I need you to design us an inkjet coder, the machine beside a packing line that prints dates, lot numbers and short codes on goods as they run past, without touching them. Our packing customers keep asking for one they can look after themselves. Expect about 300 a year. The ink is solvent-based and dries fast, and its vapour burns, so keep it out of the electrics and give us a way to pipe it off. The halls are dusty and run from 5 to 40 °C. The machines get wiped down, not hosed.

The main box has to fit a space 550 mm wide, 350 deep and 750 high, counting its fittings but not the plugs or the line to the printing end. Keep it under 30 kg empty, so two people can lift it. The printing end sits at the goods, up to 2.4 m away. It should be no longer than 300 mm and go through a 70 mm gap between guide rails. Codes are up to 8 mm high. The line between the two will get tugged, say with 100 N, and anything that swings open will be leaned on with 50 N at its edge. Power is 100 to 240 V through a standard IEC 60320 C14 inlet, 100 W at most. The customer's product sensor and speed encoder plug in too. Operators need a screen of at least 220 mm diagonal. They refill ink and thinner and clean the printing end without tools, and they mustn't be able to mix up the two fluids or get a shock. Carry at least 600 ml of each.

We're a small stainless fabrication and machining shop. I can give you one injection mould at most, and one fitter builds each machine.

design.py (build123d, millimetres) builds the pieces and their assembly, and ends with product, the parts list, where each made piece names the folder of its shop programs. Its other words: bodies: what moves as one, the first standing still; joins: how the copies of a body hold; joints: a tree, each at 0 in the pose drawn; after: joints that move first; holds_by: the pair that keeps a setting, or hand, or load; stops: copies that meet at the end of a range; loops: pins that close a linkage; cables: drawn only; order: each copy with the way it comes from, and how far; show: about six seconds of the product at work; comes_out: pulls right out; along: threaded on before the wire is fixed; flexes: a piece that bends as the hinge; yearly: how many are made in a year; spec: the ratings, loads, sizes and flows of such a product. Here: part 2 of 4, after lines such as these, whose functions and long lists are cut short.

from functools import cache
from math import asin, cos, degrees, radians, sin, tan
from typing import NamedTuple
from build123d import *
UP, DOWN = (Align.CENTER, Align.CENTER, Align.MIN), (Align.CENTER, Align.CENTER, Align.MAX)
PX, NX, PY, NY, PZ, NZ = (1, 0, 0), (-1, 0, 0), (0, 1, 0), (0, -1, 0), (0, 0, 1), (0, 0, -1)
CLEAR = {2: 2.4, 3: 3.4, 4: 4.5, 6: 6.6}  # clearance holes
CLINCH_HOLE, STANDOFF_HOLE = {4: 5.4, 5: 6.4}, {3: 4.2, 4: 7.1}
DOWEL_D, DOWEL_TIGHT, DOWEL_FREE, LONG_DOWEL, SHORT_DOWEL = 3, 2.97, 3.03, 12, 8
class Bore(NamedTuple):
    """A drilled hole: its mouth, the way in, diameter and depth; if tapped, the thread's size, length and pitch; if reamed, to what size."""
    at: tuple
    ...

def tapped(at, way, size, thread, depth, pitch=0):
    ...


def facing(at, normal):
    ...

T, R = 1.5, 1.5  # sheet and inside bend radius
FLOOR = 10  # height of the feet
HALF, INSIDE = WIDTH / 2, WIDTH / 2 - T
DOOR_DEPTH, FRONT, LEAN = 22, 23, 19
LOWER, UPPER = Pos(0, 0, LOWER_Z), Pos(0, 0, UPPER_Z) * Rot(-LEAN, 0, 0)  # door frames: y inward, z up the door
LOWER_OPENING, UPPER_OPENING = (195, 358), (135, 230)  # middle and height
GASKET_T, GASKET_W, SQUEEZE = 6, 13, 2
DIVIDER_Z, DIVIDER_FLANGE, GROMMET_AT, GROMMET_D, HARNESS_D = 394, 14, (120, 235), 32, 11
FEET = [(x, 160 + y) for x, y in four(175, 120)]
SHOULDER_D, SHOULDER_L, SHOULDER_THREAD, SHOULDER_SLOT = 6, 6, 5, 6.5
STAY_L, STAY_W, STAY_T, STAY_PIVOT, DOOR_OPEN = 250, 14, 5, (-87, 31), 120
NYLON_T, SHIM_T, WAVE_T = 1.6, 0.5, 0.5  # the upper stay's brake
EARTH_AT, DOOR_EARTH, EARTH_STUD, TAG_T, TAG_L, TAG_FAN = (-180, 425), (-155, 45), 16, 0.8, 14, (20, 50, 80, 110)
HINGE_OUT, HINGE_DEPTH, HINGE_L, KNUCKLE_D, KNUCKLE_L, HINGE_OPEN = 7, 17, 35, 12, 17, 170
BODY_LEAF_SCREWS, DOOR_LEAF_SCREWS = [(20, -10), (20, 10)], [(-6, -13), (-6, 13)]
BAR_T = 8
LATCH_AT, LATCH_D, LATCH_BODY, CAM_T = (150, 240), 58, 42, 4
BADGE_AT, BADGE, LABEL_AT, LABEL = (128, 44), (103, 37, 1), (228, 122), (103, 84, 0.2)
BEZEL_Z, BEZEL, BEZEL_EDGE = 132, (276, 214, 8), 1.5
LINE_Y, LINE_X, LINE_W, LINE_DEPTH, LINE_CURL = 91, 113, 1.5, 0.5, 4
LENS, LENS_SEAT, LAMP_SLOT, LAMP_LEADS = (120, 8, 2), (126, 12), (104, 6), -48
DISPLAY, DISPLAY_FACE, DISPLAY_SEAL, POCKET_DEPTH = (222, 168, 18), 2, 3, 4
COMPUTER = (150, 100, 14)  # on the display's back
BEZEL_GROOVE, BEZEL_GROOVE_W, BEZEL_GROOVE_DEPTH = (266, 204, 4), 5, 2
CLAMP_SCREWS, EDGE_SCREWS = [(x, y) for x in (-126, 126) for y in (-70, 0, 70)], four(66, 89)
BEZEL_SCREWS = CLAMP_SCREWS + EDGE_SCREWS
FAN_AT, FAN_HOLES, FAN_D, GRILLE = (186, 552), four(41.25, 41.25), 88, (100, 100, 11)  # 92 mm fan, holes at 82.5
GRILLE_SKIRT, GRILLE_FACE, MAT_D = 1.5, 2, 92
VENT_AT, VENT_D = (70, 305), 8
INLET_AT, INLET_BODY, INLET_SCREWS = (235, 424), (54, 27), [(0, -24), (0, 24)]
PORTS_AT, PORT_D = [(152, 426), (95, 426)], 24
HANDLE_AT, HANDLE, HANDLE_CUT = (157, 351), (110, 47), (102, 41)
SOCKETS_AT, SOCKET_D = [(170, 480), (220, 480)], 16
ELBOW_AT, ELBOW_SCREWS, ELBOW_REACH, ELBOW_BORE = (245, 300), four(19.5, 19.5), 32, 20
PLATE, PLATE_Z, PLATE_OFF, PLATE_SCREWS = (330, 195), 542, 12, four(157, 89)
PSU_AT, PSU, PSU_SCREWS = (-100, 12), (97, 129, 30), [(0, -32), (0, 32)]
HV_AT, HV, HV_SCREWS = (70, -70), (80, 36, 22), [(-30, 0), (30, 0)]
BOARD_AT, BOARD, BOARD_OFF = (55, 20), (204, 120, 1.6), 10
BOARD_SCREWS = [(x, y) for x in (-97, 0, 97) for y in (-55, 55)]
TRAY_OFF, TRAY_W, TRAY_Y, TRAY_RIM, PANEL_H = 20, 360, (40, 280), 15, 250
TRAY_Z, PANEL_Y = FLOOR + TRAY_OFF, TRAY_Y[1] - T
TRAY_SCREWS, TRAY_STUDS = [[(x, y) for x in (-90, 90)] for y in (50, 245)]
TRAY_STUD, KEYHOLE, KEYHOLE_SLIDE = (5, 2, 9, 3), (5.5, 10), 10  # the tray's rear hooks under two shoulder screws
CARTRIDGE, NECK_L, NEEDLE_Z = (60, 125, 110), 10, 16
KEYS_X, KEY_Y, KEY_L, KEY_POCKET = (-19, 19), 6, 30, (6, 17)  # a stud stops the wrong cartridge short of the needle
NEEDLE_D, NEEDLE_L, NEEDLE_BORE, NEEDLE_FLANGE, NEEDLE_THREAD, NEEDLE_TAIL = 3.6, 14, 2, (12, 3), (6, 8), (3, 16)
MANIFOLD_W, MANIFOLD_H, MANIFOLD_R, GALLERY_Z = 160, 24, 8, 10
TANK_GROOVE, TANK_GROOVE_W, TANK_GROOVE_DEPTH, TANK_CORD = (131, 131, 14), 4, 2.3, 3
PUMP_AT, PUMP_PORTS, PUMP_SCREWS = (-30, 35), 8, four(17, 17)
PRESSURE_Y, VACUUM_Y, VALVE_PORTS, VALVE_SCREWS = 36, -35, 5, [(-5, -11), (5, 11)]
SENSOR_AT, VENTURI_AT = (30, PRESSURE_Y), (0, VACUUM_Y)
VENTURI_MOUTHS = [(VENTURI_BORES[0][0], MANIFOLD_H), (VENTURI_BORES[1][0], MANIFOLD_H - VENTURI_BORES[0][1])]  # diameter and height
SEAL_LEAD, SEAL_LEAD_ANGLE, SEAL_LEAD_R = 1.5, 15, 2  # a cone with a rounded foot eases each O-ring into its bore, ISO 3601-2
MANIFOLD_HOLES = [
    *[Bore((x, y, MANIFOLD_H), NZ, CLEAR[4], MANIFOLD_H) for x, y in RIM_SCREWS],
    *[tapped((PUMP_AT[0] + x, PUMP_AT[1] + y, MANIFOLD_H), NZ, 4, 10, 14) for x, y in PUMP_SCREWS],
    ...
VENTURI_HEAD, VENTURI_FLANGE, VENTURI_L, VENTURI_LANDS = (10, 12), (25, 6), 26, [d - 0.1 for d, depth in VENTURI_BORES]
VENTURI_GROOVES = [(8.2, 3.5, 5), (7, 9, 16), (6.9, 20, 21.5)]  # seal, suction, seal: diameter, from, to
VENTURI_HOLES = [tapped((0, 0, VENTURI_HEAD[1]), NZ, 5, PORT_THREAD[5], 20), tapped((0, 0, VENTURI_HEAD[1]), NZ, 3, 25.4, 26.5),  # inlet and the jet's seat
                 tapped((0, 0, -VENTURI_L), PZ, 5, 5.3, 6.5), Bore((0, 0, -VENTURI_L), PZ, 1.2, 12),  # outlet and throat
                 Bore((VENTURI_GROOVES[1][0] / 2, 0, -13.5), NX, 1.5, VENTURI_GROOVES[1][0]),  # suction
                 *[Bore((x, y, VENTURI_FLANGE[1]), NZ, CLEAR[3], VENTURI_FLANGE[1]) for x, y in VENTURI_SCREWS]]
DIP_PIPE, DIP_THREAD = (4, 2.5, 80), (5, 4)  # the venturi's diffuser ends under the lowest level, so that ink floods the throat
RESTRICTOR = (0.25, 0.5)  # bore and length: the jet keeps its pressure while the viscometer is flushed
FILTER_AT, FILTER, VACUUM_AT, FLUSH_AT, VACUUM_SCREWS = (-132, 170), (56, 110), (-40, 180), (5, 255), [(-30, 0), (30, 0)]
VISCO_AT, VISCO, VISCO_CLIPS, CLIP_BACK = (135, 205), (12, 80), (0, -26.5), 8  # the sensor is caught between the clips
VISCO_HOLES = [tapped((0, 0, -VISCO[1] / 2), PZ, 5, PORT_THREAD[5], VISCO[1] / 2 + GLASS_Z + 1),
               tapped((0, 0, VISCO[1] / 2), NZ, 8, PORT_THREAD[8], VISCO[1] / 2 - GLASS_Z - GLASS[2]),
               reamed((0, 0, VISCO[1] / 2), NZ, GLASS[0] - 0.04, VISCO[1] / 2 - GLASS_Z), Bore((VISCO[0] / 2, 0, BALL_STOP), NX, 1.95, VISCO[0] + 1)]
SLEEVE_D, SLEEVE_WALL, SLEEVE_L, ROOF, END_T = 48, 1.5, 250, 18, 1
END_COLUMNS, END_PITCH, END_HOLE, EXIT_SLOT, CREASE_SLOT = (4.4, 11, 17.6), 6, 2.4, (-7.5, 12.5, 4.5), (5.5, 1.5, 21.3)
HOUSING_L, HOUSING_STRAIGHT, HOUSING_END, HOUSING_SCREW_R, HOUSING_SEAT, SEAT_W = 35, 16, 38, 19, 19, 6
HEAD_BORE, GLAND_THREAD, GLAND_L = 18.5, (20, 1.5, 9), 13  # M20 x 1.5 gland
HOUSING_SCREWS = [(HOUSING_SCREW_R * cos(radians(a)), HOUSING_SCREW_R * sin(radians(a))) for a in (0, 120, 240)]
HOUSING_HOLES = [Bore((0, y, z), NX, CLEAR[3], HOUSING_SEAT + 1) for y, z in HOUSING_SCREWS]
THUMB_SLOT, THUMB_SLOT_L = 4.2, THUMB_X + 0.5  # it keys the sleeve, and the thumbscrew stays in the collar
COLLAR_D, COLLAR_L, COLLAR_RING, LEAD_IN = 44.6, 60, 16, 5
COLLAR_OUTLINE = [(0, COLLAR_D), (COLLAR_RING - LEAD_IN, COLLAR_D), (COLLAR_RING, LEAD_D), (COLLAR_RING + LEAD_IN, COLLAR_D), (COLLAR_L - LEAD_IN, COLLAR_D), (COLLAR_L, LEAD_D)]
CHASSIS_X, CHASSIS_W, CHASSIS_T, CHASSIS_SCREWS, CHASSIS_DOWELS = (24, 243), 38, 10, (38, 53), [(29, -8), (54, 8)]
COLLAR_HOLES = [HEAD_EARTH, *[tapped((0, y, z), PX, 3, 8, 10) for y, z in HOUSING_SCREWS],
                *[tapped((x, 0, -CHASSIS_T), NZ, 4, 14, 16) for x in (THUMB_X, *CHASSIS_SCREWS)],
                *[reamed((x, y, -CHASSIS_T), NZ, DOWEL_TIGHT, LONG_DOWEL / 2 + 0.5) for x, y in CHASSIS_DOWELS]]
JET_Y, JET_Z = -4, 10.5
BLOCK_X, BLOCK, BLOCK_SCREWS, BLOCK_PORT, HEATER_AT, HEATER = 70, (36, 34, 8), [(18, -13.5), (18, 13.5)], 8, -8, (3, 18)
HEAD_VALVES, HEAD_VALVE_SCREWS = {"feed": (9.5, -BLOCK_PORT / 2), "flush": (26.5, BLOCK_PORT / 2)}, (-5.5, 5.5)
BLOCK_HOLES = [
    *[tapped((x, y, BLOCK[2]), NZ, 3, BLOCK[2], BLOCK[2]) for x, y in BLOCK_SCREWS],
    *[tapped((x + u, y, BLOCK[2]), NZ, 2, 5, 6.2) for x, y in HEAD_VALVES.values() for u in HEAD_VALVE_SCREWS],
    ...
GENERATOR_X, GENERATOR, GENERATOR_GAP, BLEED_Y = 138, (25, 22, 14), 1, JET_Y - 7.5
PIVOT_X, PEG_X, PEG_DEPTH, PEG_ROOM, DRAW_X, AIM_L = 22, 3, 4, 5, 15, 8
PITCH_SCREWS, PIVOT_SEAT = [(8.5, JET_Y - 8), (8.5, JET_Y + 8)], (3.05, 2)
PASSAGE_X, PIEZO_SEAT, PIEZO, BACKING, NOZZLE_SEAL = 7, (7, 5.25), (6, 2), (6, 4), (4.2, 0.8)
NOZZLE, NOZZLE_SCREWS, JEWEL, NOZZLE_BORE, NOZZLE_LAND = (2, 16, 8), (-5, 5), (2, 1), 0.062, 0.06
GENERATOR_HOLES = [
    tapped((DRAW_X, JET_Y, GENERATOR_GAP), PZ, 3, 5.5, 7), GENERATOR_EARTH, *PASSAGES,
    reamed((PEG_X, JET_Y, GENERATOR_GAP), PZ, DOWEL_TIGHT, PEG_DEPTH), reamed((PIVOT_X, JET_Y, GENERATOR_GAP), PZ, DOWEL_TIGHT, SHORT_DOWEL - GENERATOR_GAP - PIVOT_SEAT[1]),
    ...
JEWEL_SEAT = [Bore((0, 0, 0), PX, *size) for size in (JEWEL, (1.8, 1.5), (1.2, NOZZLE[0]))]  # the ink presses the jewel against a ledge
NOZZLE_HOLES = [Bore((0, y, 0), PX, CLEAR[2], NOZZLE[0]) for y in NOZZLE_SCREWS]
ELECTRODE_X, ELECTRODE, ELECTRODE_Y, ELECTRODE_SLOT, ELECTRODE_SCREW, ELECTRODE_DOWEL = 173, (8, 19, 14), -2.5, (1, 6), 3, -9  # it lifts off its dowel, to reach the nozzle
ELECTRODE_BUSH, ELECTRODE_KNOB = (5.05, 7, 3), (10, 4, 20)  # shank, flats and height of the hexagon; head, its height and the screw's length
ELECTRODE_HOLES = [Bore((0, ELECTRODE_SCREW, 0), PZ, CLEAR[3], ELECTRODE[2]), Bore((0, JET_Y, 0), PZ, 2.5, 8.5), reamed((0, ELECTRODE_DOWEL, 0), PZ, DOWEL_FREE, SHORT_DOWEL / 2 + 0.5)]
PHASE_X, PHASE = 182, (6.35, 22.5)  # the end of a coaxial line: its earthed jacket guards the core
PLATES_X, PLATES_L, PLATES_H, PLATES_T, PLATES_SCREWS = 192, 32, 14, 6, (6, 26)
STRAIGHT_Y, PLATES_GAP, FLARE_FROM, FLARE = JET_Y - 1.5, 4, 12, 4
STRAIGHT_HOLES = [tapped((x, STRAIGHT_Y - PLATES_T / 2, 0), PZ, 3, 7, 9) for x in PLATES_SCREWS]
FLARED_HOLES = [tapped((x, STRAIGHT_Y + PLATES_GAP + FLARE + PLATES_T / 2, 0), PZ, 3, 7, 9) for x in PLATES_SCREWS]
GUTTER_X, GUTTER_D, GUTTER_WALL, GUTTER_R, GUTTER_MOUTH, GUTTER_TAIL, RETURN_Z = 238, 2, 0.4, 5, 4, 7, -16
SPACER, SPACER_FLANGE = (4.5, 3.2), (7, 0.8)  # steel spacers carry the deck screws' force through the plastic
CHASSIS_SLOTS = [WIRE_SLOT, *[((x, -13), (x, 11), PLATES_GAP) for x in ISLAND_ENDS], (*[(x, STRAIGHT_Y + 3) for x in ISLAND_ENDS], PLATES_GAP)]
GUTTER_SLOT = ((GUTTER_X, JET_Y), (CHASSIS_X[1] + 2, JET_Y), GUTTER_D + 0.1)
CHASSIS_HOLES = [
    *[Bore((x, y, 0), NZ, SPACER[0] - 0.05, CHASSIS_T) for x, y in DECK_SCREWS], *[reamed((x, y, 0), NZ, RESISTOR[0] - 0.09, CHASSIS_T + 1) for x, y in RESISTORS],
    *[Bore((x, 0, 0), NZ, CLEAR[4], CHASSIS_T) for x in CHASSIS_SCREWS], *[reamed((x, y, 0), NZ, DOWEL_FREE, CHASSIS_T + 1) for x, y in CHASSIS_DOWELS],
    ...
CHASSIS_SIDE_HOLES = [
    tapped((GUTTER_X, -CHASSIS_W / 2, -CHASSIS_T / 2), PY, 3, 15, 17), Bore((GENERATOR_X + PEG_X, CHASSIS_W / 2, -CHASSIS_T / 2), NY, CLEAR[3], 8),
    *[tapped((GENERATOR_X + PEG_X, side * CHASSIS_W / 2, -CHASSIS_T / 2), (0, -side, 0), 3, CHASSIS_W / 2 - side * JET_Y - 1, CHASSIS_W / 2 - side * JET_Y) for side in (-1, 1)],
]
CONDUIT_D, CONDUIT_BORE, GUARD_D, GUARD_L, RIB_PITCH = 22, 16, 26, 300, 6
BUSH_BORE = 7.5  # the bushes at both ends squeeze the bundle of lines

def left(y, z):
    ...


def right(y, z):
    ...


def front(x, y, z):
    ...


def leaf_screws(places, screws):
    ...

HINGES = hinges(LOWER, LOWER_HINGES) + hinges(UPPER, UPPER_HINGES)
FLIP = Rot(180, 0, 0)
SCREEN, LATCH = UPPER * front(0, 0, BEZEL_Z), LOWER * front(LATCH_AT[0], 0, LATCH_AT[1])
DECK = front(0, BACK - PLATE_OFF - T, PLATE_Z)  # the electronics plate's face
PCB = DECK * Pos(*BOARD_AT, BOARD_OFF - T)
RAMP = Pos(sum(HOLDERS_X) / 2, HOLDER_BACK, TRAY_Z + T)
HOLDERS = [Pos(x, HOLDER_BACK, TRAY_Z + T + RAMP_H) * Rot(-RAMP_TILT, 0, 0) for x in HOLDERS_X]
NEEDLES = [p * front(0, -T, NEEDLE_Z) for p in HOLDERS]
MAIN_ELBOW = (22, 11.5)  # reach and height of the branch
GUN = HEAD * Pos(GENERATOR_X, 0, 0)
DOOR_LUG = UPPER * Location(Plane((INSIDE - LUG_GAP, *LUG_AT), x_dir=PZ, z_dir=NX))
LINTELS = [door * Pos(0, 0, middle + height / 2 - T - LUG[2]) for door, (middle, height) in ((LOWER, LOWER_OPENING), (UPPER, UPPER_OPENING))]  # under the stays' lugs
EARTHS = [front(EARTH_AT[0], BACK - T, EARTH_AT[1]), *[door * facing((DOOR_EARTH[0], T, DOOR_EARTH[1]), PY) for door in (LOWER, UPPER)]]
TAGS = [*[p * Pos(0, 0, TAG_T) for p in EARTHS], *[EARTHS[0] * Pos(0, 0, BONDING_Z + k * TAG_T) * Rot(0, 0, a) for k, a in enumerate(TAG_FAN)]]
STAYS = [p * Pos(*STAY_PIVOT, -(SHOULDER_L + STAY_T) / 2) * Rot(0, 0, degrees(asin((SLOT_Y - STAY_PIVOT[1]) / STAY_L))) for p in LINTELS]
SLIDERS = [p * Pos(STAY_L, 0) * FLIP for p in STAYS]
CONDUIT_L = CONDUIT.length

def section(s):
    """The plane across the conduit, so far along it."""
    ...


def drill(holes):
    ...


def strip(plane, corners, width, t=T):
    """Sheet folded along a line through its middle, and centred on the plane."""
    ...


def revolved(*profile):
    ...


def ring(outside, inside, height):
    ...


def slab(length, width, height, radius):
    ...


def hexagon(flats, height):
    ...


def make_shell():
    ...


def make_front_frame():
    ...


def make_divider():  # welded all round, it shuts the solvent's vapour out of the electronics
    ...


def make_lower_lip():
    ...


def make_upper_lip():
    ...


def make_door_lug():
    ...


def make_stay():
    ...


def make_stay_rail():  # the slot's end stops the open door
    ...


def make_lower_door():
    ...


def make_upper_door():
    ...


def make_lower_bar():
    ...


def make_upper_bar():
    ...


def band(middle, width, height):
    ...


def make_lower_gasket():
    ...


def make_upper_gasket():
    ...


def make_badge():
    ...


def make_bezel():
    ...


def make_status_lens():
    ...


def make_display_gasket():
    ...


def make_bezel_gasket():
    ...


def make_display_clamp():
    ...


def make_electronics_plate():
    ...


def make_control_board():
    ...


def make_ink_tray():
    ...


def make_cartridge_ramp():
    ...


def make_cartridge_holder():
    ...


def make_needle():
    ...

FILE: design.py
def make_manifold():
    with BuildPart() as manifold:
        add(slab(MANIFOLD_W, MANIFOLD_W, MANIFOLD_H, MANIFOLD_R))
        add(band(TANK_GROOVE, TANK_GROOVE_W, TANK_GROOVE_DEPTH), mode=Mode.SUBTRACT)
        drill(MANIFOLD_HOLES)
        for d, z in VENTURI_MOUTHS:
            with BuildSketch(Plane(front(*VENTURI_AT, z))) as lead:
                Polygon((0, 0), (0, -2 * SEAL_LEAD), (d / 2, -2 * SEAL_LEAD), (d / 2, -SEAL_LEAD), (d / 2 + SEAL_LEAD * tan(radians(SEAL_LEAD_ANGLE)), 0), align=None)
                fillet(lead.vertices().group_by(Axis.Y)[1], SEAL_LEAD_R)
            revolve(axis=Axis((*VENTURI_AT, z), PZ), mode=Mode.SUBTRACT)
    return manifold.part


def make_venturi():
    (head, top), (flange, thick), (wide, land), end = VENTURI_HEAD, VENTURI_FLANGE, VENTURI_LANDS, VENTURI_L
    grooves = [(d / 2, -z) for (root, start, stop), above, below in zip(VENTURI_GROOVES, (wide, wide, land), (wide, land, land))
               for d, z in ((above, start), (root, start), (root, stop), (below, stop))]
    with BuildPart() as venturi:
        add(revolved((0, top), (head / 2, top), (head / 2, thick), (flange / 2, thick), (flange / 2, 0), (wide / 2, 0), *grooves, (land / 2, 1 - end), (land / 2 - 0.5, -end), (0, -end)))
        drill(VENTURI_HOLES)
    return venturi.part


def make_viscometer_tube():
    with BuildPart() as tube:
        Cylinder(VISCO[0] / 2, VISCO[1])
        drill(VISCO_HOLES)
    return tube.part


# Print head
def roof_line(reach):
    """The sleeve's folded end, seen from above."""
    x = SLEEVE_L - reach * tan(radians(ROOF))
    return [(x, -reach), (SLEEVE_L, 0), (x, reach)]


def make_sleeve():
    with BuildPart() as sleeve:
        with BuildSketch(Plane.YZ):
            Circle(SLEEVE_D / 2)
            Circle(SLEEVE_D / 2 - SLEEVE_WALL, mode=Mode.SUBTRACT)
        extrude(amount=SLEEVE_L)
        with BuildSketch() as plan:
            Polygon((0, -SLEEVE_D), *roof_line(SLEEVE_D), (0, SLEEVE_D), align=None)
            fillet(plan.vertices().sort_by(Axis.X)[-1], END_T)
        extrude(amount=SLEEVE_D, both=True, mode=Mode.INTERSECT)
        with BuildSketch():
            SlotCenterToCenter(2 * THUMB_SLOT_L, THUMB_SLOT)
        extrude(amount=-SLEEVE_D, mode=Mode.SUBTRACT)
    return sleeve.part


def make_end_plate():
    start, end, slot = EXIT_SLOT
    middle = END_T / 2 / cos(radians(ROOF))
    with BuildPart() as plate:
        add(strip(Plane.XY, [(x + middle, y) for x, y in roof_line(SLEEVE_D / 2 + 1)], SLEEVE_D, END_T))
        for side, reach in ((1, end), (-1, -start)):
            facet = Plane((SLEEVE_L, 0, 0), x_dir=(-sin(radians(ROOF)), side * cos(radians(ROOF)), 0), z_dir=(cos(radians(ROOF)), side * sin(radians(ROOF)), 0))
            holes = [(u, row * END_PITCH) for u in END_COLUMNS for row in range(-3, 4)]
            with BuildSketch(facet):
                with Locations((0.8, 0)):
                    Rectangle(SLEEVE_D, SLEEVE_D + 2, align=(Align.MIN, Align.CENTER))
                    Circle(SLEEVE_D / 2, mode=Mode.SUBTRACT)
                with Locations(*[(u, side * z) for u, z in holes if Vector(u, z).length < 22 and not (0 < z < 15 and u < reach + 2)]):
                    Circle(END_HOLE / 2)
                with Locations((0, side * JET_Z)):
                    SlotOverall(2 * reach, slot)
                with Locations((0, -CREASE_SLOT[2]), (0, CREASE_SLOT[2])):
                    SlotOverall(*CREASE_SLOT[:2])
                with Locations((-1, 0)):
                    Rectangle(SLEEVE_D * 2, SLEEVE_D * 2, align=(Align.MIN, Align.CENTER), mode=Mode.INTERSECT)
            extrude(amount=2 * END_T, both=True, mode=Mode.SUBTRACT)
    return plate.part


def make_rear_housing():
    with BuildPart() as housing:
        with BuildSketch():
            Polygon((0, 0), (0, SLEEVE_D / 2), (-HOUSING_STRAIGHT, SLEEVE_D / 2), (-HOUSING_L, HOUSING_END / 2), (-HOUSING_L, 0), align=None)
        revolve(axis=Axis.X)
        drill([Bore((-HOUSING_L, 0, 0), PX, HEAD_BORE, HOUSING_L, GLAND_THREAD[0], GLAND_THREAD[2] + 3)])
        with BuildSketch(Plane.YZ.offset(-HOUSING_SEAT)):  # the screws' seats are open outward
            with PolarLocations(HOUSING_SCREW_R + SEAT_W, len(HOUSING_SCREWS)):
                SlotCenterToCenter(2 * SEAT_W, SEAT_W)
        extrude(amount=-HOUSING_L, mode=Mode.SUBTRACT)
        drill(HOUSING_HOLES)
    return housing.part


def make_head_collar():
    with BuildPart() as collar:
        with BuildSketch():
            Polygon(*[(x, d / 2) for x, d in COLLAR_OUTLINE], (COLLAR_L, HEAD_BORE / 2), (0, HEAD_BORE / 2), align=None)
        revolve(axis=Axis.X)
        with Locations((COLLAR_RING, 0, -CHASSIS_T)):  # seat of the chassis
            Box(COLLAR_L, COLLAR_D, COLLAR_D, align=(Align.MIN, Align.CENTER, Align.MIN), mode=Mode.SUBTRACT)
        drill(COLLAR_HOLES)
    return collar.part

def make_head_chassis():
    with BuildPart() as chassis:
        with Locations((sum(CHASSIS_X) / 2, 0, -CHASSIS_T)):
            add(slab(CHASSIS_X[1] - CHASSIS_X[0], CHASSIS_W, CHASSIS_T, 3))
        with BuildSketch():
            for start, end, width in (*CHASSIS_SLOTS, GUTTER_SLOT):
                SlotCenterPoint((Vector(start) + Vector(end)) / 2, end, width)
        extrude(amount=-CHASSIS_T, mode=Mode.SUBTRACT)
        drill([*CHASSIS_HOLES, *CHASSIS_SIDE_HOLES, Bore((GENERATOR_X + PIVOT_X, JET_Y, 0), NZ, *PIVOT_SEAT)])
    return chassis.part


def make_heater_block():
    with BuildPart() as block:
        with Locations((BLOCK[0] / 2, 0)):
            add(slab(*BLOCK, 1))
        drill(BLOCK_HOLES)
    return block.part


def make_drop_generator():
    with BuildPart() as body:
        with Locations((GENERATOR[0] / 2, JET_Y, GENERATOR_GAP)):
            add(slab(*GENERATOR, 1))
        drill([*GENERATOR_HOLES, Bore((0, JET_Y, JET_Z), PX, *PIEZO_SEAT), Bore((GENERATOR[0], JET_Y, JET_Z), NX, *NOZZLE_SEAL)])
    return body.part


def make_backing_mass():
    with BuildPart() as mass:
        Cylinder(BACKING[0] / 2, BACKING[1], align=UP)
    return mass.part


def make_nozzle_plate():
    with BuildPart() as plate:
        with BuildSketch(Plane.YZ):
            RectangleRounded(*NOZZLE[1:], 2)
        extrude(amount=NOZZLE[0])
        drill(JEWEL_SEAT + NOZZLE_HOLES)
    return plate.part


def make_charge_electrode():
    with BuildPart() as electrode:
        with Locations((0, ELECTRODE_Y)):
            add(slab(*ELECTRODE, 1))
        with Locations((0, JET_Y, ELECTRODE[2])):
            Box(ELECTRODE[0], *ELECTRODE_SLOT, align=DOWN, mode=Mode.SUBTRACT)
        drill(ELECTRODE_HOLES)
    return electrode.part


def make_electrode_bush():
    """Pressed in from below; it takes the electrode's screw from above and the charge lead's from beneath."""
    shank, flats, height = ELECTRODE_BUSH
    with BuildPart() as bush:
        Cylinder(shank / 2, CHASSIS_T, align=DOWN)
        with Locations((0, 0, -CHASSIS_T - height)):
            add(hexagon(flats, height))
        drill([tapped((0, 0, 0), NZ, 3, CHASSIS_T + height, CHASSIS_T + height)])
    return bush.part


def deflector(corners, holes):
    with BuildPart() as plate:
        with BuildSketch() as outline:
            Polygon(*corners, align=None)
            fillet(outline.vertices(), 2)
        extrude(amount=PLATES_H)
        drill(holes)
    return plate.part


def make_straight_plate():
    back = STRAIGHT_Y - PLATES_T
    return deflector([(0, back), (PLATES_L, back), (PLATES_L, STRAIGHT_Y), (0, STRAIGHT_Y)], STRAIGHT_HOLES)


def make_flared_plate():
    face = STRAIGHT_Y + PLATES_GAP
    back = face + FLARE + PLATES_T
    return deflector([(0, face), (FLARE_FROM, face), (PLATES_L, face + FLARE), (PLATES_L, back), (0, back)], FLARED_HOLES)


def make_gutter():  # its tail points back under the chassis
    mouth, drop = -GUTTER_R - GUTTER_MOUTH, RETURN_Z - JET_Z
    with BuildPart() as gutter:
        with BuildLine(Plane.XZ):
            FilletPolyline((mouth, 0), (0, 0), (0, drop), (-GUTTER_R - GUTTER_TAIL, drop), radius=GUTTER_R)
        with BuildSketch(Plane.YZ.offset(mouth)):
            Circle(GUTTER_D / 2)
            Circle(GUTTER_D / 2 - GUTTER_WALL, mode=Mode.SUBTRACT)
        sweep()
    return gutter.part


# Bought: cabinet hardware
def make_body_leaf():
    out = -HINGE_OUT * sin(radians(HINGE_OPEN))  # the door leaf clears this face
    with BuildPart() as leaf:
        with BuildSketch() as outline:
            Polygon((out, 8), (HINGE_OUT, 8), (HINGE_OUT, 30), (out, 30), align=None)
            fillet(outline.vertices().group_by(Axis.Y)[-1].sort_by(Axis.X)[0], 4)
            with Locations((out - 1, 16), (out - 1, 22)):  # flutes
                Circle(1.8, mode=Mode.SUBTRACT)
        extrude(amount=HINGE_L / 2, both=True)
        with BuildSketch():
            Circle(KNUCKLE_D / 2)
            Polygon((out, 0), (4, 0), (4, 8), (out, 8), align=None)
            Circle(2.05, mode=Mode.SUBTRACT)
        extrude(amount=KNUCKLE_L / 2, both=True)
        drill([Bore((HINGE_OUT, y, z), NX, 4, 6) for y, z in BODY_LEAF_SCREWS])
    return leaf.part


def make_door_leaf():
    with BuildPart() as leaf:
        with BuildSketch():
            Circle(KNUCKLE_D / 2)
            Rectangle(HINGE_OUT, 12, align=(Align.MIN, Align.MAX))
            Circle(2, mode=Mode.SUBTRACT)
        extrude(amount=HINGE_L / 2, both=True)
        Box(2 * HINGE_OUT, 19, KNUCKLE_L + 0.2, mode=Mode.SUBTRACT)  # window of the other leaf's knuckle
        drill([Bore((HINGE_OUT, y, z), NX, 4, 6) for y, z in DOOR_LEAF_SCREWS])
    return leaf.part


def make_hinge_pin():
    return revolved((0, 0), (2.01, 0), (2.01, -8), (2, -8), (2, -HINGE_L), (0, -HINGE_L))


def make_latch_housing():
    rim, body, end = LATCH_D / 2, LATCH_BODY / 2, 0.2 - FRONT - T
    with BuildPart() as housing:
        add(revolved((6, end), (body, end), (body, 0), (rim, 0), (rim, 1.5), (rim - 2, 3), (20.5, 3), (19.5, 2), (19.5, -9), (6, -9)))
        with Locations((14, 11, end), (-11, -14, end)):  # stops of the cam
            Cylinder(2, CAM_T, align=DOWN)
    return housing.part


def make_latch_knob():
    shoulder = -FRONT - T
    with BuildPart() as knob:
        add(revolved((0, shoulder), (5.9, shoulder), (5.9, -9), (19.2, -9), (19.2, -7), (0, -7)))
        with Locations((0, 0, -7)):
            add(slab(5, 36, 9, 2))
        with Locations((0, 0, shoulder)):
            Box(8, 8, CAM_T, align=DOWN)
        drill([Bore((0, 0, shoulder - CAM_T), PZ, 5, 10)])
    return knob.part


def make_latch_cam():
    ramp = SQUEEZE + 0.5
    with BuildPart() as cam:
        with BuildSketch(Plane.XY.offset(-ramp)) as outline:
            with Locations((17, 0)):
                RectangleRounded(52, 18, 7)
        extrude(amount=ramp - CAM_T)
        extrude(outline.sketch, amount=ramp, taper=65)  # the ramp draws the door into its gasket
        with Locations((0, 0, -ramp)):
            add(slab(18, 18, ramp, 7))
        Box(8.1, 8.1, CAM_T, align=DOWN, mode=Mode.SUBTRACT)
    return cam.part


def make_grommet(hole, bore, lip):
    r, rim = hole / 2, hole / 2 + lip
    return revolved((bore / 2, T), (rim, T), (rim, 0), (r, 0), (r, -T), (rim, -T), (rim, -2 * T), (bore / 2, -2 * T))


def guard_rings(radius, z):
    """Five round openings between rings and spokes."""
    with BuildSketch(Plane.XY.offset(z)) as openings:
        for k in range(5):
            Circle(radius - 6 * k)
            Circle(radius - 6 * k - 4.2, mode=Mode.SUBTRACT)
        with PolarLocations(0, 2, angular_range=180), Locations((0, -3), (0, 3)):
            Rectangle(GRILLE[0], 1.6, mode=Mode.SUBTRACT)
        with PolarLocations(0, 2, 45, 180):
            Rectangle(GRILLE[0], 1.6, mode=Mode.SUBTRACT)
    return openings.sketch


def grille_catches():  # sloped both ways, so that the grille pulls off by hand
    wall = GRILLE[0] / 2 - GRILLE_SKIRT
    with BuildSketch(Plane.XZ) as catches:
        Polygon((wall, 0.3), (wall, 2.4), (wall - 0.7, 1.7), (wall - 0.7, 1.5), align=None)
        mirror(about=Plane.YZ)
    return catches.sketch


def make_grille():
    room = GRILLE[0] - 2 * GRILLE_SKIRT
    with BuildPart() as grille:
        add(slab(*GRILLE, 4))
        chamfer(grille.edges().group_by(Axis.Z)[-1], 1)
        add(slab(room, room, GRILLE[2] - GRILLE_FACE, 2.5), mode=Mode.SUBTRACT)
        extrude(guard_rings(47, GRILLE[2]), amount=-GRILLE_FACE, mode=Mode.SUBTRACT)
        extrude(grille_catches(), amount=8, both=True)
    return grille.part


def make_grille_base():
    width, height = GRILLE[0] - 2 * GRILLE_SKIRT - 0.4, GRILLE[2] - GRILLE_FACE
    with BuildPart() as base:
        add(slab(width, width, height, 2.5))
        extrude(guard_rings(45, 0), amount=GRILLE_FACE, mode=Mode.SUBTRACT)
        extrude(grille_catches(), amount=9, both=True, mode=Mode.SUBTRACT)
        drill([Bore((0, 0, GRILLE_FACE), PZ, MAT_D, height), *[Bore((x, y, 0), PZ, 4, height) for x, y in FAN_HOLES]])
    return base.part


def make_fan_frame():
    with BuildPart() as frame:
        add(slab(92, 92, 25, 5))
        drill([Bore((0, 0, 0), PZ, FAN_D, 25), *[Bore((x, y, 0), PZ, CLEAR[4], 25) for x, y in FAN_HOLES]])
        with BuildSketch(Plane.XY.offset(22)):
            Circle(17)
            Rectangle(FAN_D + 1, 4)
            Rectangle(4, FAN_D + 1)
        extrude(amount=3)
        with Locations((0, 0, 6)):
            Cylinder(4, 16, align=UP)
    return frame.part


def make_fan_rotor():
    with BuildPart() as rotor:
        Cylinder(17, 18)
        with PolarLocations(29, 7):
            Box(26, 20, 1.2, rotation=(40, 0, 0))
        drill([Bore((0, 0, 9), NZ, 8.2, 15)])
    return rotor.part


def make_handle():
    width, height = HANDLE_CUT[0] - 0.4, HANDLE_CUT[1] - 0.4
    with BuildPart() as handle:
        add(slab(*HANDLE, 2, 1.5))
        with BuildSketch(Plane.YZ):
            Polygon((-height / 2, 0), (-height / 2, -4), (height / 2, -26), (height / 2, 0), align=None)
        extrude(amount=width / 2, both=True)
        with BuildSketch(Plane.YZ):
            Polygon((2 - height / 2, 2), (2 - height / 2, -2), (height / 2 - 2, -22), (height / 2 - 2, 2), align=None)
        extrude(amount=width / 2 - 2, both=True, mode=Mode.SUBTRACT)
        with BuildSketch(Plane.XZ.offset(-10)):  # barbs
            Polygon((width / 2, -T), (width / 2 + 0.7, -T), (width / 2, -T - 4), align=None)
            mirror(about=Plane.YZ)
        extrude(amount=6, both=True)
    return handle.part


def make_mains_inlet():
    with BuildPart() as inlet:
        with BuildSketch() as flange:
            Polygon((-30, -15), (-4, -30), (4, -30), (30, -15), (30, 15), (4, 30), (-4, 30), (-30, 15), align=None)
            fillet(flange.vertices(), 3)
        extrude(amount=4)
        add(slab(58, 30, 5, 2))
        with Locations((0, 0, -22)):
            add(slab(*INLET_BODY, 22, 1))
        with BuildSketch(Plane((-16, 0, 5))) as mouth:  # IEC 60320 C14
            Rectangle(16.3, 24.3)
            chamfer(mouth.vertices().group_by(Axis.X)[-1], 4)
        extrude(amount=-17, mode=Mode.SUBTRACT)
        with Locations((-18, -7, -12), (-18, 7, -12), (-14, 0, -12)):
            Box(4, 2, 14, align=UP)
        with Locations((1, 0, 5)):  # fuse drawer
            Box(10, 26, 2)
        with Locations((18, 0, 5)):  # rocker
            Box(15, 22, 6, mode=Mode.SUBTRACT)
            Box(12, 18, 5, rotation=(12, 0, 0), align=DOWN)
        with Locations(*[(x, 0, -22) for x in (-16, 0, 16)]):  # tabs
            Box(0.8, 4.8, 8, align=DOWN)
        with Locations(*[(x, y, 4) for x, y in INLET_SCREWS]):
            CounterSinkHole(CLEAR[3] / 2, 3.36, counter_sink_angle=90)
    return inlet.part


def make_data_port():
    with BuildPart() as port:
        add(revolved((0, -14), (PORT_D / 2, -14), (PORT_D / 2, 0), (11, 0), (11, 15), (0, 15)))
        add(hexagon(33, 4))
        with Locations((0, 0, 15)):  # USB-A
            Box(12.5, 5.1, 9, align=DOWN, mode=Mode.SUBTRACT)
    return port.part


def make_port_cap():
    with BuildPart() as cap:
        add(revolved((11, 4), (16, 4), (16, 6), (13.5, 6), (13.5, 21), (12, 23), (4, 23), (4, 27), (0, 27), (0, 15), (11, 15)))
        with Locations((0, 0, 9)), PolarLocations(14.5, 10):
            Cylinder(2, 14, align=UP, mode=Mode.SUBTRACT)
        with BuildSketch(Plane.YZ):  # tether
            with BuildLine():
                Line((-2, 25), (-24, 25))
                RadiusArc((-24, 25), (-24, 5), -10)
                Line((-24, 5), (-15, 5))
            trace(line_width=1.6)
        extrude(amount=2.5, both=True)
    return cap.part


def make_elbow():
    with BuildPart() as elbow:
        add(slab(50, 50, 4, 5))
        for d, mode in ((30, Mode.ADD), (ELBOW_BORE, Mode.SUBTRACT)):
            with BuildLine(Plane.YZ):
                FilletPolyline((0, 0), (0, ELBOW_REACH), (-ELBOW_REACH, ELBOW_REACH), radius=20)
            with BuildSketch():
                Circle(d / 2)
            sweep(mode=mode)
        drill([Bore((x, y, 0), PZ, CLEAR[4], 4) for x, y in ELBOW_SCREWS])
    return elbow.part


def make_gland(spigot):
    with BuildPart() as gland:
        add(hexagon(30, GLAND_L))
        Cylinder(spigot / 2, GLAND_THREAD[2], align=DOWN)
        drill([Bore((0, 0, GLAND_L), NZ, d, depth) for d, depth in ((GUARD_D, 4), (CONDUIT_D, GLAND_L - 3), (CONDUIT_BORE, 30))])
    return gland.part


def ribbed(start, end, crest, root, bore):
    """A corrugated length of the conduit's path."""
    count = round((end - start) / RIB_PITCH)
    shape = [(0, crest), (0.4, crest), (0.65, root), (0.75, root)]
    rings = [(start + (end - start) * (k + f) / count, d) for k in range(count) for f, d in shape][:-2]
    rings += [(end, crest)] + [(end - (end - start) * k / count, bore) for k in range(count + 1)] + rings[:1]
    circles = [Edge.make_circle(d / 2, section(s)) for s, d in rings]
    return Solid(Shell([Face.make_surface_from_curves(a, b) for a, b in zip(circles, circles[1:])])).fix()


def make_conduit():
    return ribbed(0, CONDUIT_L, CONDUIT_D, CONDUIT_D - 3, CONDUIT_BORE)


def make_bend_guard():
    return ribbed(GLAND_L - 7, GUARD_L, GUARD_D, GUARD_D - 1.2, CONDUIT_D + 0.3)


def make_thumbscrew():
    with BuildPart() as screw:
        add(revolved((0, -12), (2, -12), (2, 0), (3.5, 0), (3.5, 5), (6, 5), (6, 9.8), (5.3, 10.5), (0, 10.5)))
        with Locations((0, 0, 5)), PolarLocations(6.2, 20):
            Cylinder(0.5, 6, align=UP, mode=Mode.SUBTRACT)
    return screw.part


def make_electrode_screw():
    head, height, length = ELECTRODE_KNOB
    with BuildPart() as screw:
        add(revolved((0, -length), (1.5, -length), (1.5, 0), (head / 2, 0), (head / 2, height), (0, height)))
        with PolarLocations(head / 2 + 0.2, 16):
            Cylinder(0.5, height, align=UP, mode=Mode.SUBTRACT)
    return screw.part


# Bought: electrical and fluid units
def make_display():
    with BuildPart() as display:
        with Locations((0, 0, -DISPLAY[2])):
            add(slab(*DISPLAY, 4))
            Box(*COMPUTER, align=DOWN)
    return display.part


def boxed_unit(size, screws):
    with BuildPart() as unit:
        add(slab(*size, 2))
        drill([Bore((x, y, 0), PZ, 3, 6) for x, y in screws])
    return unit.part


def make_cartridge(key_x):
    width, length, height = CARTRIDGE
    with BuildPart() as bottle:
        with Locations((0, height / 2 + T - NEEDLE_Z, NECK_L)):
            add(slab(width, height, length, 6))
            with Locations((0, 0, 1)):
                add(slab(width - 2, height - 2, length - 2, 5), mode=Mode.SUBTRACT)
        Cylinder(11, NECK_L, align=UP)
        with Locations((key_x, KEY_Y, NECK_L)):
            Cylinder(KEY_POCKET[0] / 2 + 1, KEY_POCKET[1] + 1, align=UP)
        drill([Bore((0, 0, 0), PZ, NEEDLE_D, NECK_L + 1), Bore((key_x, KEY_Y, NECK_L), PZ, *KEY_POCKET)])
    return bottle.part


def make_ink_pump():
    with BuildPart() as pump:
        add(slab(44, 44, 8, 5))
        add(revolved((0, 0), (17, 0), (17, 35), (19, 35), (19, 95), (0, 95)))
        drill([Bore((x, y, 0), PZ, CLEAR[4], 8) for x, y in PUMP_SCREWS])
        drill([Bore((0, y, 0), PZ, 4, 16) for y in (-PUMP_PORTS, PUMP_PORTS)] + [Bore((0, -10, 14), PY, 4, 20)])
    return pump.part


def make_diaphragm_pump(tails):
    with BuildPart() as pump:
        add(slab(72, 32, 4, 4))
        add(slab(44, 32, 36, 3))
        with Locations(facing((0, -16, 19), NY)):
            Cylinder(14, 42, align=UP)
        for x, tail in zip((-10, 10), tails):  # outside and bore of inlet and outlet
            with Locations(facing((x, 16, 19), PY)):
                add(ring(*tail, 10))
        drill([Bore((x, y, 0), PZ, CLEAR[4], 4) for x, y in VACUUM_SCREWS])
    return pump.part


def make_valve():
    with BuildPart() as valve:
        add(slab(16, 30, 6, 2))
        add(slab(16, 15, 42, 2))
        drill([Bore((x, y, 0), PZ, CLEAR[3], 6) for x, y in VALVE_SCREWS])
        drill([Bore((0, y, 0), PZ, 2, 5) for y in (-VALVE_PORTS, VALVE_PORTS)] + [Bore((0, -6, 4), PY, 2, 12)])
    return valve.part


def make_head_valve():
    with BuildPart() as valve:
        add(slab(16, 14, 10, 1))
        drill([Bore((x, 0, 10), NZ, d, depth) for x in HEAD_VALVE_SCREWS for d, depth in ((CLEAR[2], 10), (4.2, 4))])
        drill([Bore((0, y * BLOCK_PORT / 2, 0), PZ, 1.6, 4) for y in (-1, 1)] + [Bore((0, -5, 3), PY, 1.6, 10)])
    return valve.part


def make_plug(size, length):
    """A screw plug with its own sealing washer."""
    with BuildPart() as plug:
        add(hexagon(size + 2 + size // 4, 0.6 * size))
        Cylinder(size / 2, length, align=DOWN)
    return plug.part


def make_barb(size, length, bore, nut):
    with BuildPart() as barb:
        add(make_plug(size, length))
        Cylinder(nut / 2 - 0.5, 2 * size, align=UP)
        with Locations((0, 0, 1.1 * size)):
            add(hexagon(nut, 1.5 * size))
        drill([Bore((0, 0, -length), PZ, bore, length + 3 * size)])
    return barb.part


def make_restrictor():
    with BuildPart() as fitting:
        add(make_barb(5, 10, 2, 7))
        with Locations((0, 0, -10)):
            add(ring(2, *RESTRICTOR))
    return fitting.part


def make_dip_pipe():
    """Its hexagon passes through the venturi's bore."""
    (outside, bore, length), (size, reach) = DIP_PIPE, DIP_THREAD
    with BuildPart() as pipe:
        add(hexagon(7, 3))
        Cylinder(size / 2, reach, align=DOWN)
        Cylinder(outside / 2, length, align=UP)
        drill([Bore((0, 0, -reach), PZ, bore, reach + length)])
    return pipe.part


def make_main_barb():
    reach, height = MAIN_ELBOW
    with BuildPart() as elbow:
        add(make_plug(8, 16))
        Cylinder(5.5, height + 5.5, align=UP)
        with Locations(facing((0, 0, height), PX)):
            Cylinder(4, reach, align=UP)
        with Locations(facing((reach, 0, height), NX)):
            add(hexagon(11, 10))
        drill([Bore((0, 0, -16), PZ, 4, height + 19), Bore((0, 0, height), PX, 3, reach)])
    return elbow.part


def make_vent():
    with BuildPart() as union:
        add(make_barb(VENT_D, 10, 2.5, 9))
        with Locations((0, 0, -20)):
            add(ring(3, 2.5, 10))
    return union.part


def make_return_sensor():
    drop = -CHASSIS_T - RETURN_Z
    with BuildPart() as sensor:
        add(make_plug(3, 6))
        Cylinder(2, drop, align=UP)
        with Locations(facing((0, 0, drop), PX)):
            Cylinder(3, 12)
            Cylinder(1, 24)
            Cylinder(0.6, 24, mode=Mode.SUBTRACT)
    return sensor.part


def make_jewel():
    """A cone leads to the short land that forms the jet."""
    r, bore = JEWEL[0] / 2 + 0.01, NOZZLE_BORE / 2
    return revolved((0.6, 0), (r, 0), (r, JEWEL[1]), (bore, JEWEL[1]), (bore, JEWEL[1] - NOZZLE_LAND))

def make_phase_pin():
    """Core, PTFE and jacket of an RG401 line, cut square."""
    r = PHASE[0] / 2
    return revolved((0, -PHASE[1]), (r, -PHASE[1]), (r, 0), (2.65, 0), (2.65, -0.1), (0.8, -0.1), (0.8, 0), (0, 0))


def make_spacer():
    (r, bore), (flange, thick) = [d / 2 for d in SPACER], SPACER_FLANGE
    return revolved((bore, -CHASSIS_T), (r, -CHASSIS_T), (r, 0), (flange / 2, 0), (flange / 2, thick), (bore, thick))

def make_tag():
    with BuildPart() as tag:
        with BuildSketch():
            Circle(4)
            Rectangle(TAG_L, 4, align=(Align.MIN, Align.CENTER))
            Circle(2.15, mode=Mode.SUBTRACT)
        extrude(amount=TAG_T)
    return tag.part


def make_main_filter():
    r, h = FILTER[0] / 2, FILTER[1] / 2
    half = [(1.5, h + 16), (5.5, h + 16), (5.5, h + 7), (4, h + 7), (4, h + 4), (r - 8, h + 4), (r, h - 4)], [(r - 2, h - 5), (r - 9, h + 2), (1.5, h + 2)]
    return revolved(*half[0], *[(x, -z) for x, z in half[0][::-1] + half[1][::-1]], *half[1])


def make_clip(d):
    with BuildPart() as clip:
        with BuildSketch():
            Circle(d / 2 + 2.5)
            Rectangle(14, d / 2 + CLIP_BACK, align=(Align.CENTER, Align.MIN))
            Circle(d / 2, mode=Mode.SUBTRACT)
            Rectangle(0.75 * d, d, align=(Align.CENTER, Align.MAX), mode=Mode.SUBTRACT)
        extrude(amount=8, both=True)
        drill([Bore((0, 0, 0), PY, 8.5, d / 2 + CLIP_BACK - 4), Bore((0, 0, 0), PY, CLEAR[4], d + CLIP_BACK)])
    return clip.part


# Bought: standard fasteners, as head diameter, head height and key
HEADS = {"ISO4762": {2: (3.8, 2, 1.5), 3: (5.5, 3, 2.5), 4: (7, 4, 3)}, "ISO7380": {3: (5.7, 1.65, 2), 4: (7.6, 2.2, 2.5), 5: (9.5, 2.75, 3)}}


def make_screw(standard, d, length):
    head, height, key = HEADS[standard][d]
    crown = [(head / 2, 0.3), (0.42 * head, 0.55 * height), (0.25 * head, height)] if standard == "ISO7380" else [(head / 2, height)]
    with BuildPart() as screw:
        add(revolved((0, -length), (d / 2, -length), (d / 2, 0), (head / 2, 0), *crown, (0, height)))
        with Locations((0, 0, height / 2)):
            add(hexagon(key, height), mode=Mode.SUBTRACT)
    return screw.part


def make_shoulder_screw(size, d, length, head, height):
    """The shoulder's face lies on z = 0."""
    top = length + height
    with BuildPart() as screw:
        add(revolved((0, -SHOULDER_THREAD), (size / 2, -SHOULDER_THREAD), (size / 2, 0), (d / 2, 0), (d / 2, length), (head / 2, length), (head / 2, top), (0, top)))
        with Locations((0, 0, top - 2)):
            add(hexagon(3, 2), mode=Mode.SUBTRACT)
    return screw.part


def make_dowel(d, length):
    r, end = d / 2, d / 10
    return revolved((0, 0), (r - end, 0), (r, end), (r, length - end), (r - end, length), (0, length))


def make_inlet_screw():
    with BuildPart() as screw:
        add(revolved((0, -10), (1.5, -10), (1.5, -1.86), (3.36, 0), (0, 0)))
        with Locations((0, 0, -1.2)):
            add(hexagon(2, 2), mode=Mode.SUBTRACT)
    return screw.part


def make_nut(d, flats, height):
    with BuildPart() as nut:
        add(hexagon(flats, height))
        Hole(d / 2)
    return nut.part


def make_clinch_nut(d, outside):
    return revolved((d / 2, -0.9), (CLINCH_HOLE[d] / 2, -0.9), (CLINCH_HOLE[d] / 2, 0), (outside / 2, 0), (outside / 2, 2), (d / 2, 2))


def make_insert(d, length):
    return revolved((d / 2, 0), (d / 2 + 0.5, 0), (d / 2 + 0.5, -length), (d / 2, -length))


def make_led():
    with BuildPart() as led:
        add(revolved((0, 0), (1.9, 0), (1.9, 1), (1.5, 1), (1.5, 3.7), (1.1, 4.7), (0, 5.2)))
        Box(2.8, 0.5, 4, align=DOWN)
    return led.part


def make_rod(d, length, align=UP):
    with BuildPart() as rod:
        Cylinder(d / 2, length, align=align)
    return rod.part


def make_o_ring(bore, cord):
    with BuildPart() as seal:
        Torus((bore + cord) / 2, cord / 2)
    return seal.part


def make_tank_seal():
    """An O-ring, as it lies in its groove."""
    length, width, radius = TANK_GROOVE
    with BuildPart() as seal:
        with BuildSketch(Plane.YZ), Locations((width / 2, 0)):
            Circle(TANK_CORD / 2)
        with BuildLine():
            FilletPolyline((0, width / 2), (length / 2, width / 2), (length / 2, -width / 2), (0, -width / 2), radius=radius)
        sweep()
        mirror(about=Plane.YZ)
    return seal.part


def put(piece, places):
    return [place * piece for place in places]


if __name__ == "__main__":
    body_leaf, door_leaf, holder = make_body_leaf(), make_door_leaf(), make_cartridge_holder()
    m3x6, m4x6, m4x8 = make_screw("ISO7380", 3, 6), make_screw("ISO7380", 4, 6), make_screw("ISO7380", 4, 8)
    clinch_m4, nut_m4 = make_clinch_nut(4, 7.9), make_nut(4, 7, 3.2)
    vents, inlet, elbow = [left(*FAN_AT), right(*FAN_AT)], left(*INLET_AT), right(*ELBOW_AT)
    inward = Pos(0, 0, -T) * FLIP  # from a wall's outer face to its inner one
    m4x10, lug, shoulder_screw = make_screw("ISO7380", 4, 10), make_door_lug(), make_shoulder_screw(5, SHOULDER_D, SHOULDER_L, 10, 3)
    m3x16, set_screw, draw = make_screw("ISO4762", 3, 16), make_rod(3, AIM_L, DOWN), GUN * Pos(DRAW_X, JET_Y, -CHASSIS_T) * FLIP
    long_dowel, short_dowel = make_dowel(DOWEL_D, LONG_DOWEL), make_dowel(DOWEL_D, SHORT_DOWEL)
    assembly = Compound(children=[
        Pos() * make_shell(),  # Shell-1
        Pos() * make_front_frame(),  # Front frame-1
        Pos(0, 0, DIVIDER_Z) * make_divider(),  # Divider-1
        *put(make_lower_lip(), [LOWER * Pos(0, 0, LOWER_OPENING[0]) * Rot(0, a, 0) for a in (0, 180)]),  # Lower lip
        *put(make_upper_lip(), [UPPER * Pos(0, 0, UPPER_OPENING[0]) * Rot(0, a, 0) for a in (0, 180)]),  # Upper lip
        *put(lug, [DOOR_LUG, *[p * Pos(STAY_PIVOT) * Rot(0, 0, 180) for p in LINTELS]]),  # Door lug
        DOOR_LUG * FLIP * shoulder_screw,  # Door screw-1
        *put(make_stay(), STAYS),  # Stay
        *put(make_stay_rail(), [p * Pos(0, 0, -(SHOULDER_L + STAY_T + T) / 2 - NYLON_T) for p in LINTELS]),  # Stay rail
        *put(shoulder_screw, [p * Pos(STAY_PIVOT) * FLIP for p in LINTELS]),  # Pivot screw
        *put(shoulder_screw, SLIDERS),  # Slide screw
        *put(ring(12, 6.4, NYLON_T), [SLIDERS[1] * Pos(0, 0, z) for z in (0, NYLON_T + T)]),  # Friction washer
        SLIDERS[1] * Pos(0, 0, 2 * NYLON_T + T) * ring(12, 6.1, SHIM_T),  # Stay shim-1
        SLIDERS[1] * Pos(0, 0, 2 * NYLON_T + T + SHIM_T) * ring(12, 6.4, WAVE_T),  # Stay wave washer-1
        *put(make_clinch_nut(5, 8.7), [Pos(x, y, FLOOR + T) for x, y in FEET]),  # Foot nut
        *put(revolved((0, 0), (13, 0), (15, FLOOR), (2.5, FLOOR), (2.5, FLOOR + 6), (0, FLOOR + 6)), [Pos(p) for p in FEET]),  # Foot
        Pos(*GROMMET_AT, DIVIDER_Z) * make_grommet(GROMMET_D, HARNESS_D, 3),  # Grommet-1
        *put(make_grille(), vents),  # Grille
        *put(make_grille_base(), vents),  # Grille base
        *put(make_rod(MAT_D - 0.4, GRILLE[2] - 2 * GRILLE_FACE), [p * Pos(0, 0, GRILLE_FACE) for p in vents]),  # Filter mat
        vents[0] * inward * make_fan_frame(),  # Fan frame-1
        vents[0] * inward * Pos(0, 0, 12) * make_fan_rotor(),  # Fan rotor-1
        *put(make_screw("ISO4762", 4, 35), [vents[0] * inward * Pos(x, y, 25) for x, y in FAN_HOLES]),  # Fan screw
        *put(m4x10, [vents[1] * inward * Pos(p) for p in FAN_HOLES]),  # Grille screw
        *put(make_handle(), [left(*HANDLE_AT), right(*HANDLE_AT)]),  # Handle
        inlet * make_mains_inlet(),  # Mains inlet-1
        *put(make_inlet_screw(), [inlet * Pos(x, y, 4) for x, y in INLET_SCREWS]),  # Inlet screw
        *put(make_nut(3, 5.5, 2.4), [inlet * Pos(p) * inward for p in INLET_SCREWS]),  # Inlet nut
        *put(make_data_port(), [left(*p) for p in PORTS_AT]),  # Data port
        *put(make_port_cap(), [left(*p) for p in PORTS_AT]),  # Port cap
        *put(make_nut(PORT_D, 30, 4), [left(*p) * inward for p in PORTS_AT]),  # Port nut
        *put(revolved((0, -12), (8, -12), (8, 0), (10, 0), (10, 2), (8, 2), (8, 9), (6.5, 9), (6.5, 2), (0, 2)), [right(*p) for p in SOCKETS_AT]),  # Signal socket
        *put(make_nut(SOCKET_D, 19, 3), [right(*p) * inward for p in SOCKETS_AT]),  # Socket nut
        elbow * make_elbow(),  # Elbow-1
        *put(clinch_m4, [elbow * Pos(p) * inward for p in ELBOW_SCREWS]),  # Elbow nut
        *put(m4x10, [elbow * Pos(x, y, 4) for x, y in ELBOW_SCREWS]),  # Elbow screw
        elbow * ring(ELBOW_BORE + 0.6, BUSH_BORE, 8),  # Elbow bush-1
        right(*VENT_AT) * make_vent(),  # Vent union-1
        right(*VENT_AT) * inward * make_nut(VENT_D, 13, 4),  # Vent nut-1
        left(*LABEL_AT) * slab(*LABEL, 1),  # Rating plate-1
        EARTHS[0] * Pos(0, 0, -T) * make_rod(4, EARTH_STUD),  # Earth stud-1
        *put(make_rod(4, 10), EARTHS[1:]),  # Door stud
        *put(ring(9, 4.3, TAG_T), [*EARTHS, TAGS[-1] * Pos(0, 0, TAG_T)]),  # Earth washer
        *put(make_tag(), TAGS),  # Earth tag
        *put(nut_m4, [p * Pos(0, 0, 2 * TAG_T) for p in EARTHS]),  # Earth nut
        TAGS[-1] * Pos(0, 0, 2 * TAG_T) * nut_m4,  # Bonding nut-1
        *put(body_leaf, HINGES),  # Body leaf
        *put(door_leaf, HINGES),  # Door leaf
        *put(make_hinge_pin(), [p * Pos(0, 0, HINGE_L / 2) for p in HINGES]),  # Hinge pin
        *put(m4x6, leaf_screws(HINGES, BODY_LEAF_SCREWS)),  # Body leaf screw
        *put(make_screw("ISO7380", 4, 14), [p * Pos(0, 0, BAR_T) for p in leaf_screws(HINGES, DOOR_LEAF_SCREWS)]),  # Door leaf screw
        LOWER * Location(Plane.YZ.offset(-INSIDE)) * make_lower_bar(),  # Lower bar-1
        UPPER * Location(Plane.YZ.offset(-INSIDE)) * make_upper_bar(),  # Upper bar-1
        LOWER * make_lower_door(),  # Lower door-1
        LOWER * front(0, T + GASKET_T, LOWER_OPENING[0]) * make_lower_gasket(),  # Lower gasket-1
        LOWER * front(BADGE_AT[0], 0, BADGE_AT[1]) * make_badge(),  # Badge-1
        LATCH * make_latch_housing(),  # Latch housing-1
        LATCH * make_latch_knob(),  # Latch knob-1
        LATCH * inward * make_nut(LATCH_BODY, 48, 5),  # Latch nut-1
        LATCH * Pos(0, 0, -FRONT - T) * make_latch_cam(),  # Latch cam-1
        LATCH * Pos(0, 0, -FRONT - T - CAM_T) * FLIP * make_screw("ISO7380", 5, 8),  # Cam screw-1
        UPPER * make_upper_door(),  # Upper door-1
        UPPER * front(0, T + GASKET_T, UPPER_OPENING[0]) * make_upper_gasket(),  # Upper gasket-1
        SCREEN * make_bezel(),  # Bezel-1
        *put(make_insert(3, 5), [SCREEN * Pos(p) * FLIP for p in BEZEL_SCREWS]),  # Bezel insert
        SCREEN * Pos(0, -LINE_Y, BEZEL[2] - LENS[2] - 1) * make_status_lens(),  # Status lens-1
        SCREEN * Pos(0, -LINE_Y) * slab(88, 5, 2, 1),  # Status lamp-1
        SCREEN * Pos(LAMP_LEADS, -LINE_Y) * make_grommet(5, 3.6, 0.4),  # Lamp grommet-1
        SCREEN * Pos(0, 0, POCKET_DEPTH - DISPLAY_SEAL) * make_display_gasket(),  # Display gasket-1
        SCREEN * Pos(0, 0, DISPLAY_FACE) * make_display(),  # Display-1
        *put(make_display_clamp(), [SCREEN * Rot(0, 0, a) for a in (0, 180)]),  # Display clamp
        *put(make_screw("ISO7380", 3, 8), [SCREEN * Pos(x, y, -T) * inward for x, y in CLAMP_SCREWS]),  # Bezel screw
        *put(m3x6, [SCREEN * Pos(p) * inward for p in EDGE_SCREWS]),  # Edge screw
        SCREEN * Pos(0, 0, BEZEL_GROOVE_DEPTH - DISPLAY_SEAL) * make_bezel_gasket(),  # Bezel gasket-1
        *put(ring(STANDOFF_HOLE[4], 4, PLATE_OFF), [DECK * Pos(x, y, -PLATE_OFF - T) for x, y in PLATE_SCREWS]),  # Plate standoff
        DECK * make_electronics_plate(),  # Electronics plate-1
        *put(m4x8, [DECK * Pos(p) for p in PLATE_SCREWS]),  # Plate screw
        *put(ring(STANDOFF_HOLE[3], 3, BOARD_OFF), [PCB * Pos(x, y, -BOARD_OFF) for x, y in BOARD_SCREWS]),  # Board standoff
        PCB * make_control_board(),  # Control board-1
        *put(m3x6, [PCB * Pos(x, y, BOARD[2]) for x, y in BOARD_SCREWS]),  # Board screw
        DECK * Pos(PSU_AT) * boxed_unit(PSU, PSU_SCREWS),  # Power supply-1
        DECK * Pos(HV_AT) * boxed_unit(HV, HV_SCREWS),  # High voltage module-1
        *put(m3x6, [DECK * Pos(at) * Pos(p) * inward for at, screws in ((PSU_AT, PSU_SCREWS), (HV_AT, HV_SCREWS)) for p in screws]),  # Supply screw
        *put(ring(STANDOFF_HOLE[4], 4, TRAY_OFF), [Pos(x, y, FLOOR) for x, y in TRAY_SCREWS + TRAY_STUDS]),  # Tray standoff
        *put(make_shoulder_screw(4, *TRAY_STUD), [Pos(x, y, TRAY_Z) for x, y in TRAY_STUDS]),  # Tray stud
        Pos(0, 0, TRAY_Z) * make_ink_tray(),  # Ink tray-1
        *put(m4x8, [Pos(x, y, TRAY_Z + T) for x, y in TRAY_SCREWS]),  # Tray screw
        RAMP * make_cartridge_ramp(),  # Cartridge ramp-1
        *put(holder, HOLDERS),  # Cartridge holder
        *put(make_rod(4, KEY_L), [p * Pos(x, KEY_Y, -T) for p, x in zip(NEEDLES, KEYS_X)]),  # Key stud
        *put(make_needle(), NEEDLES),  # Needle
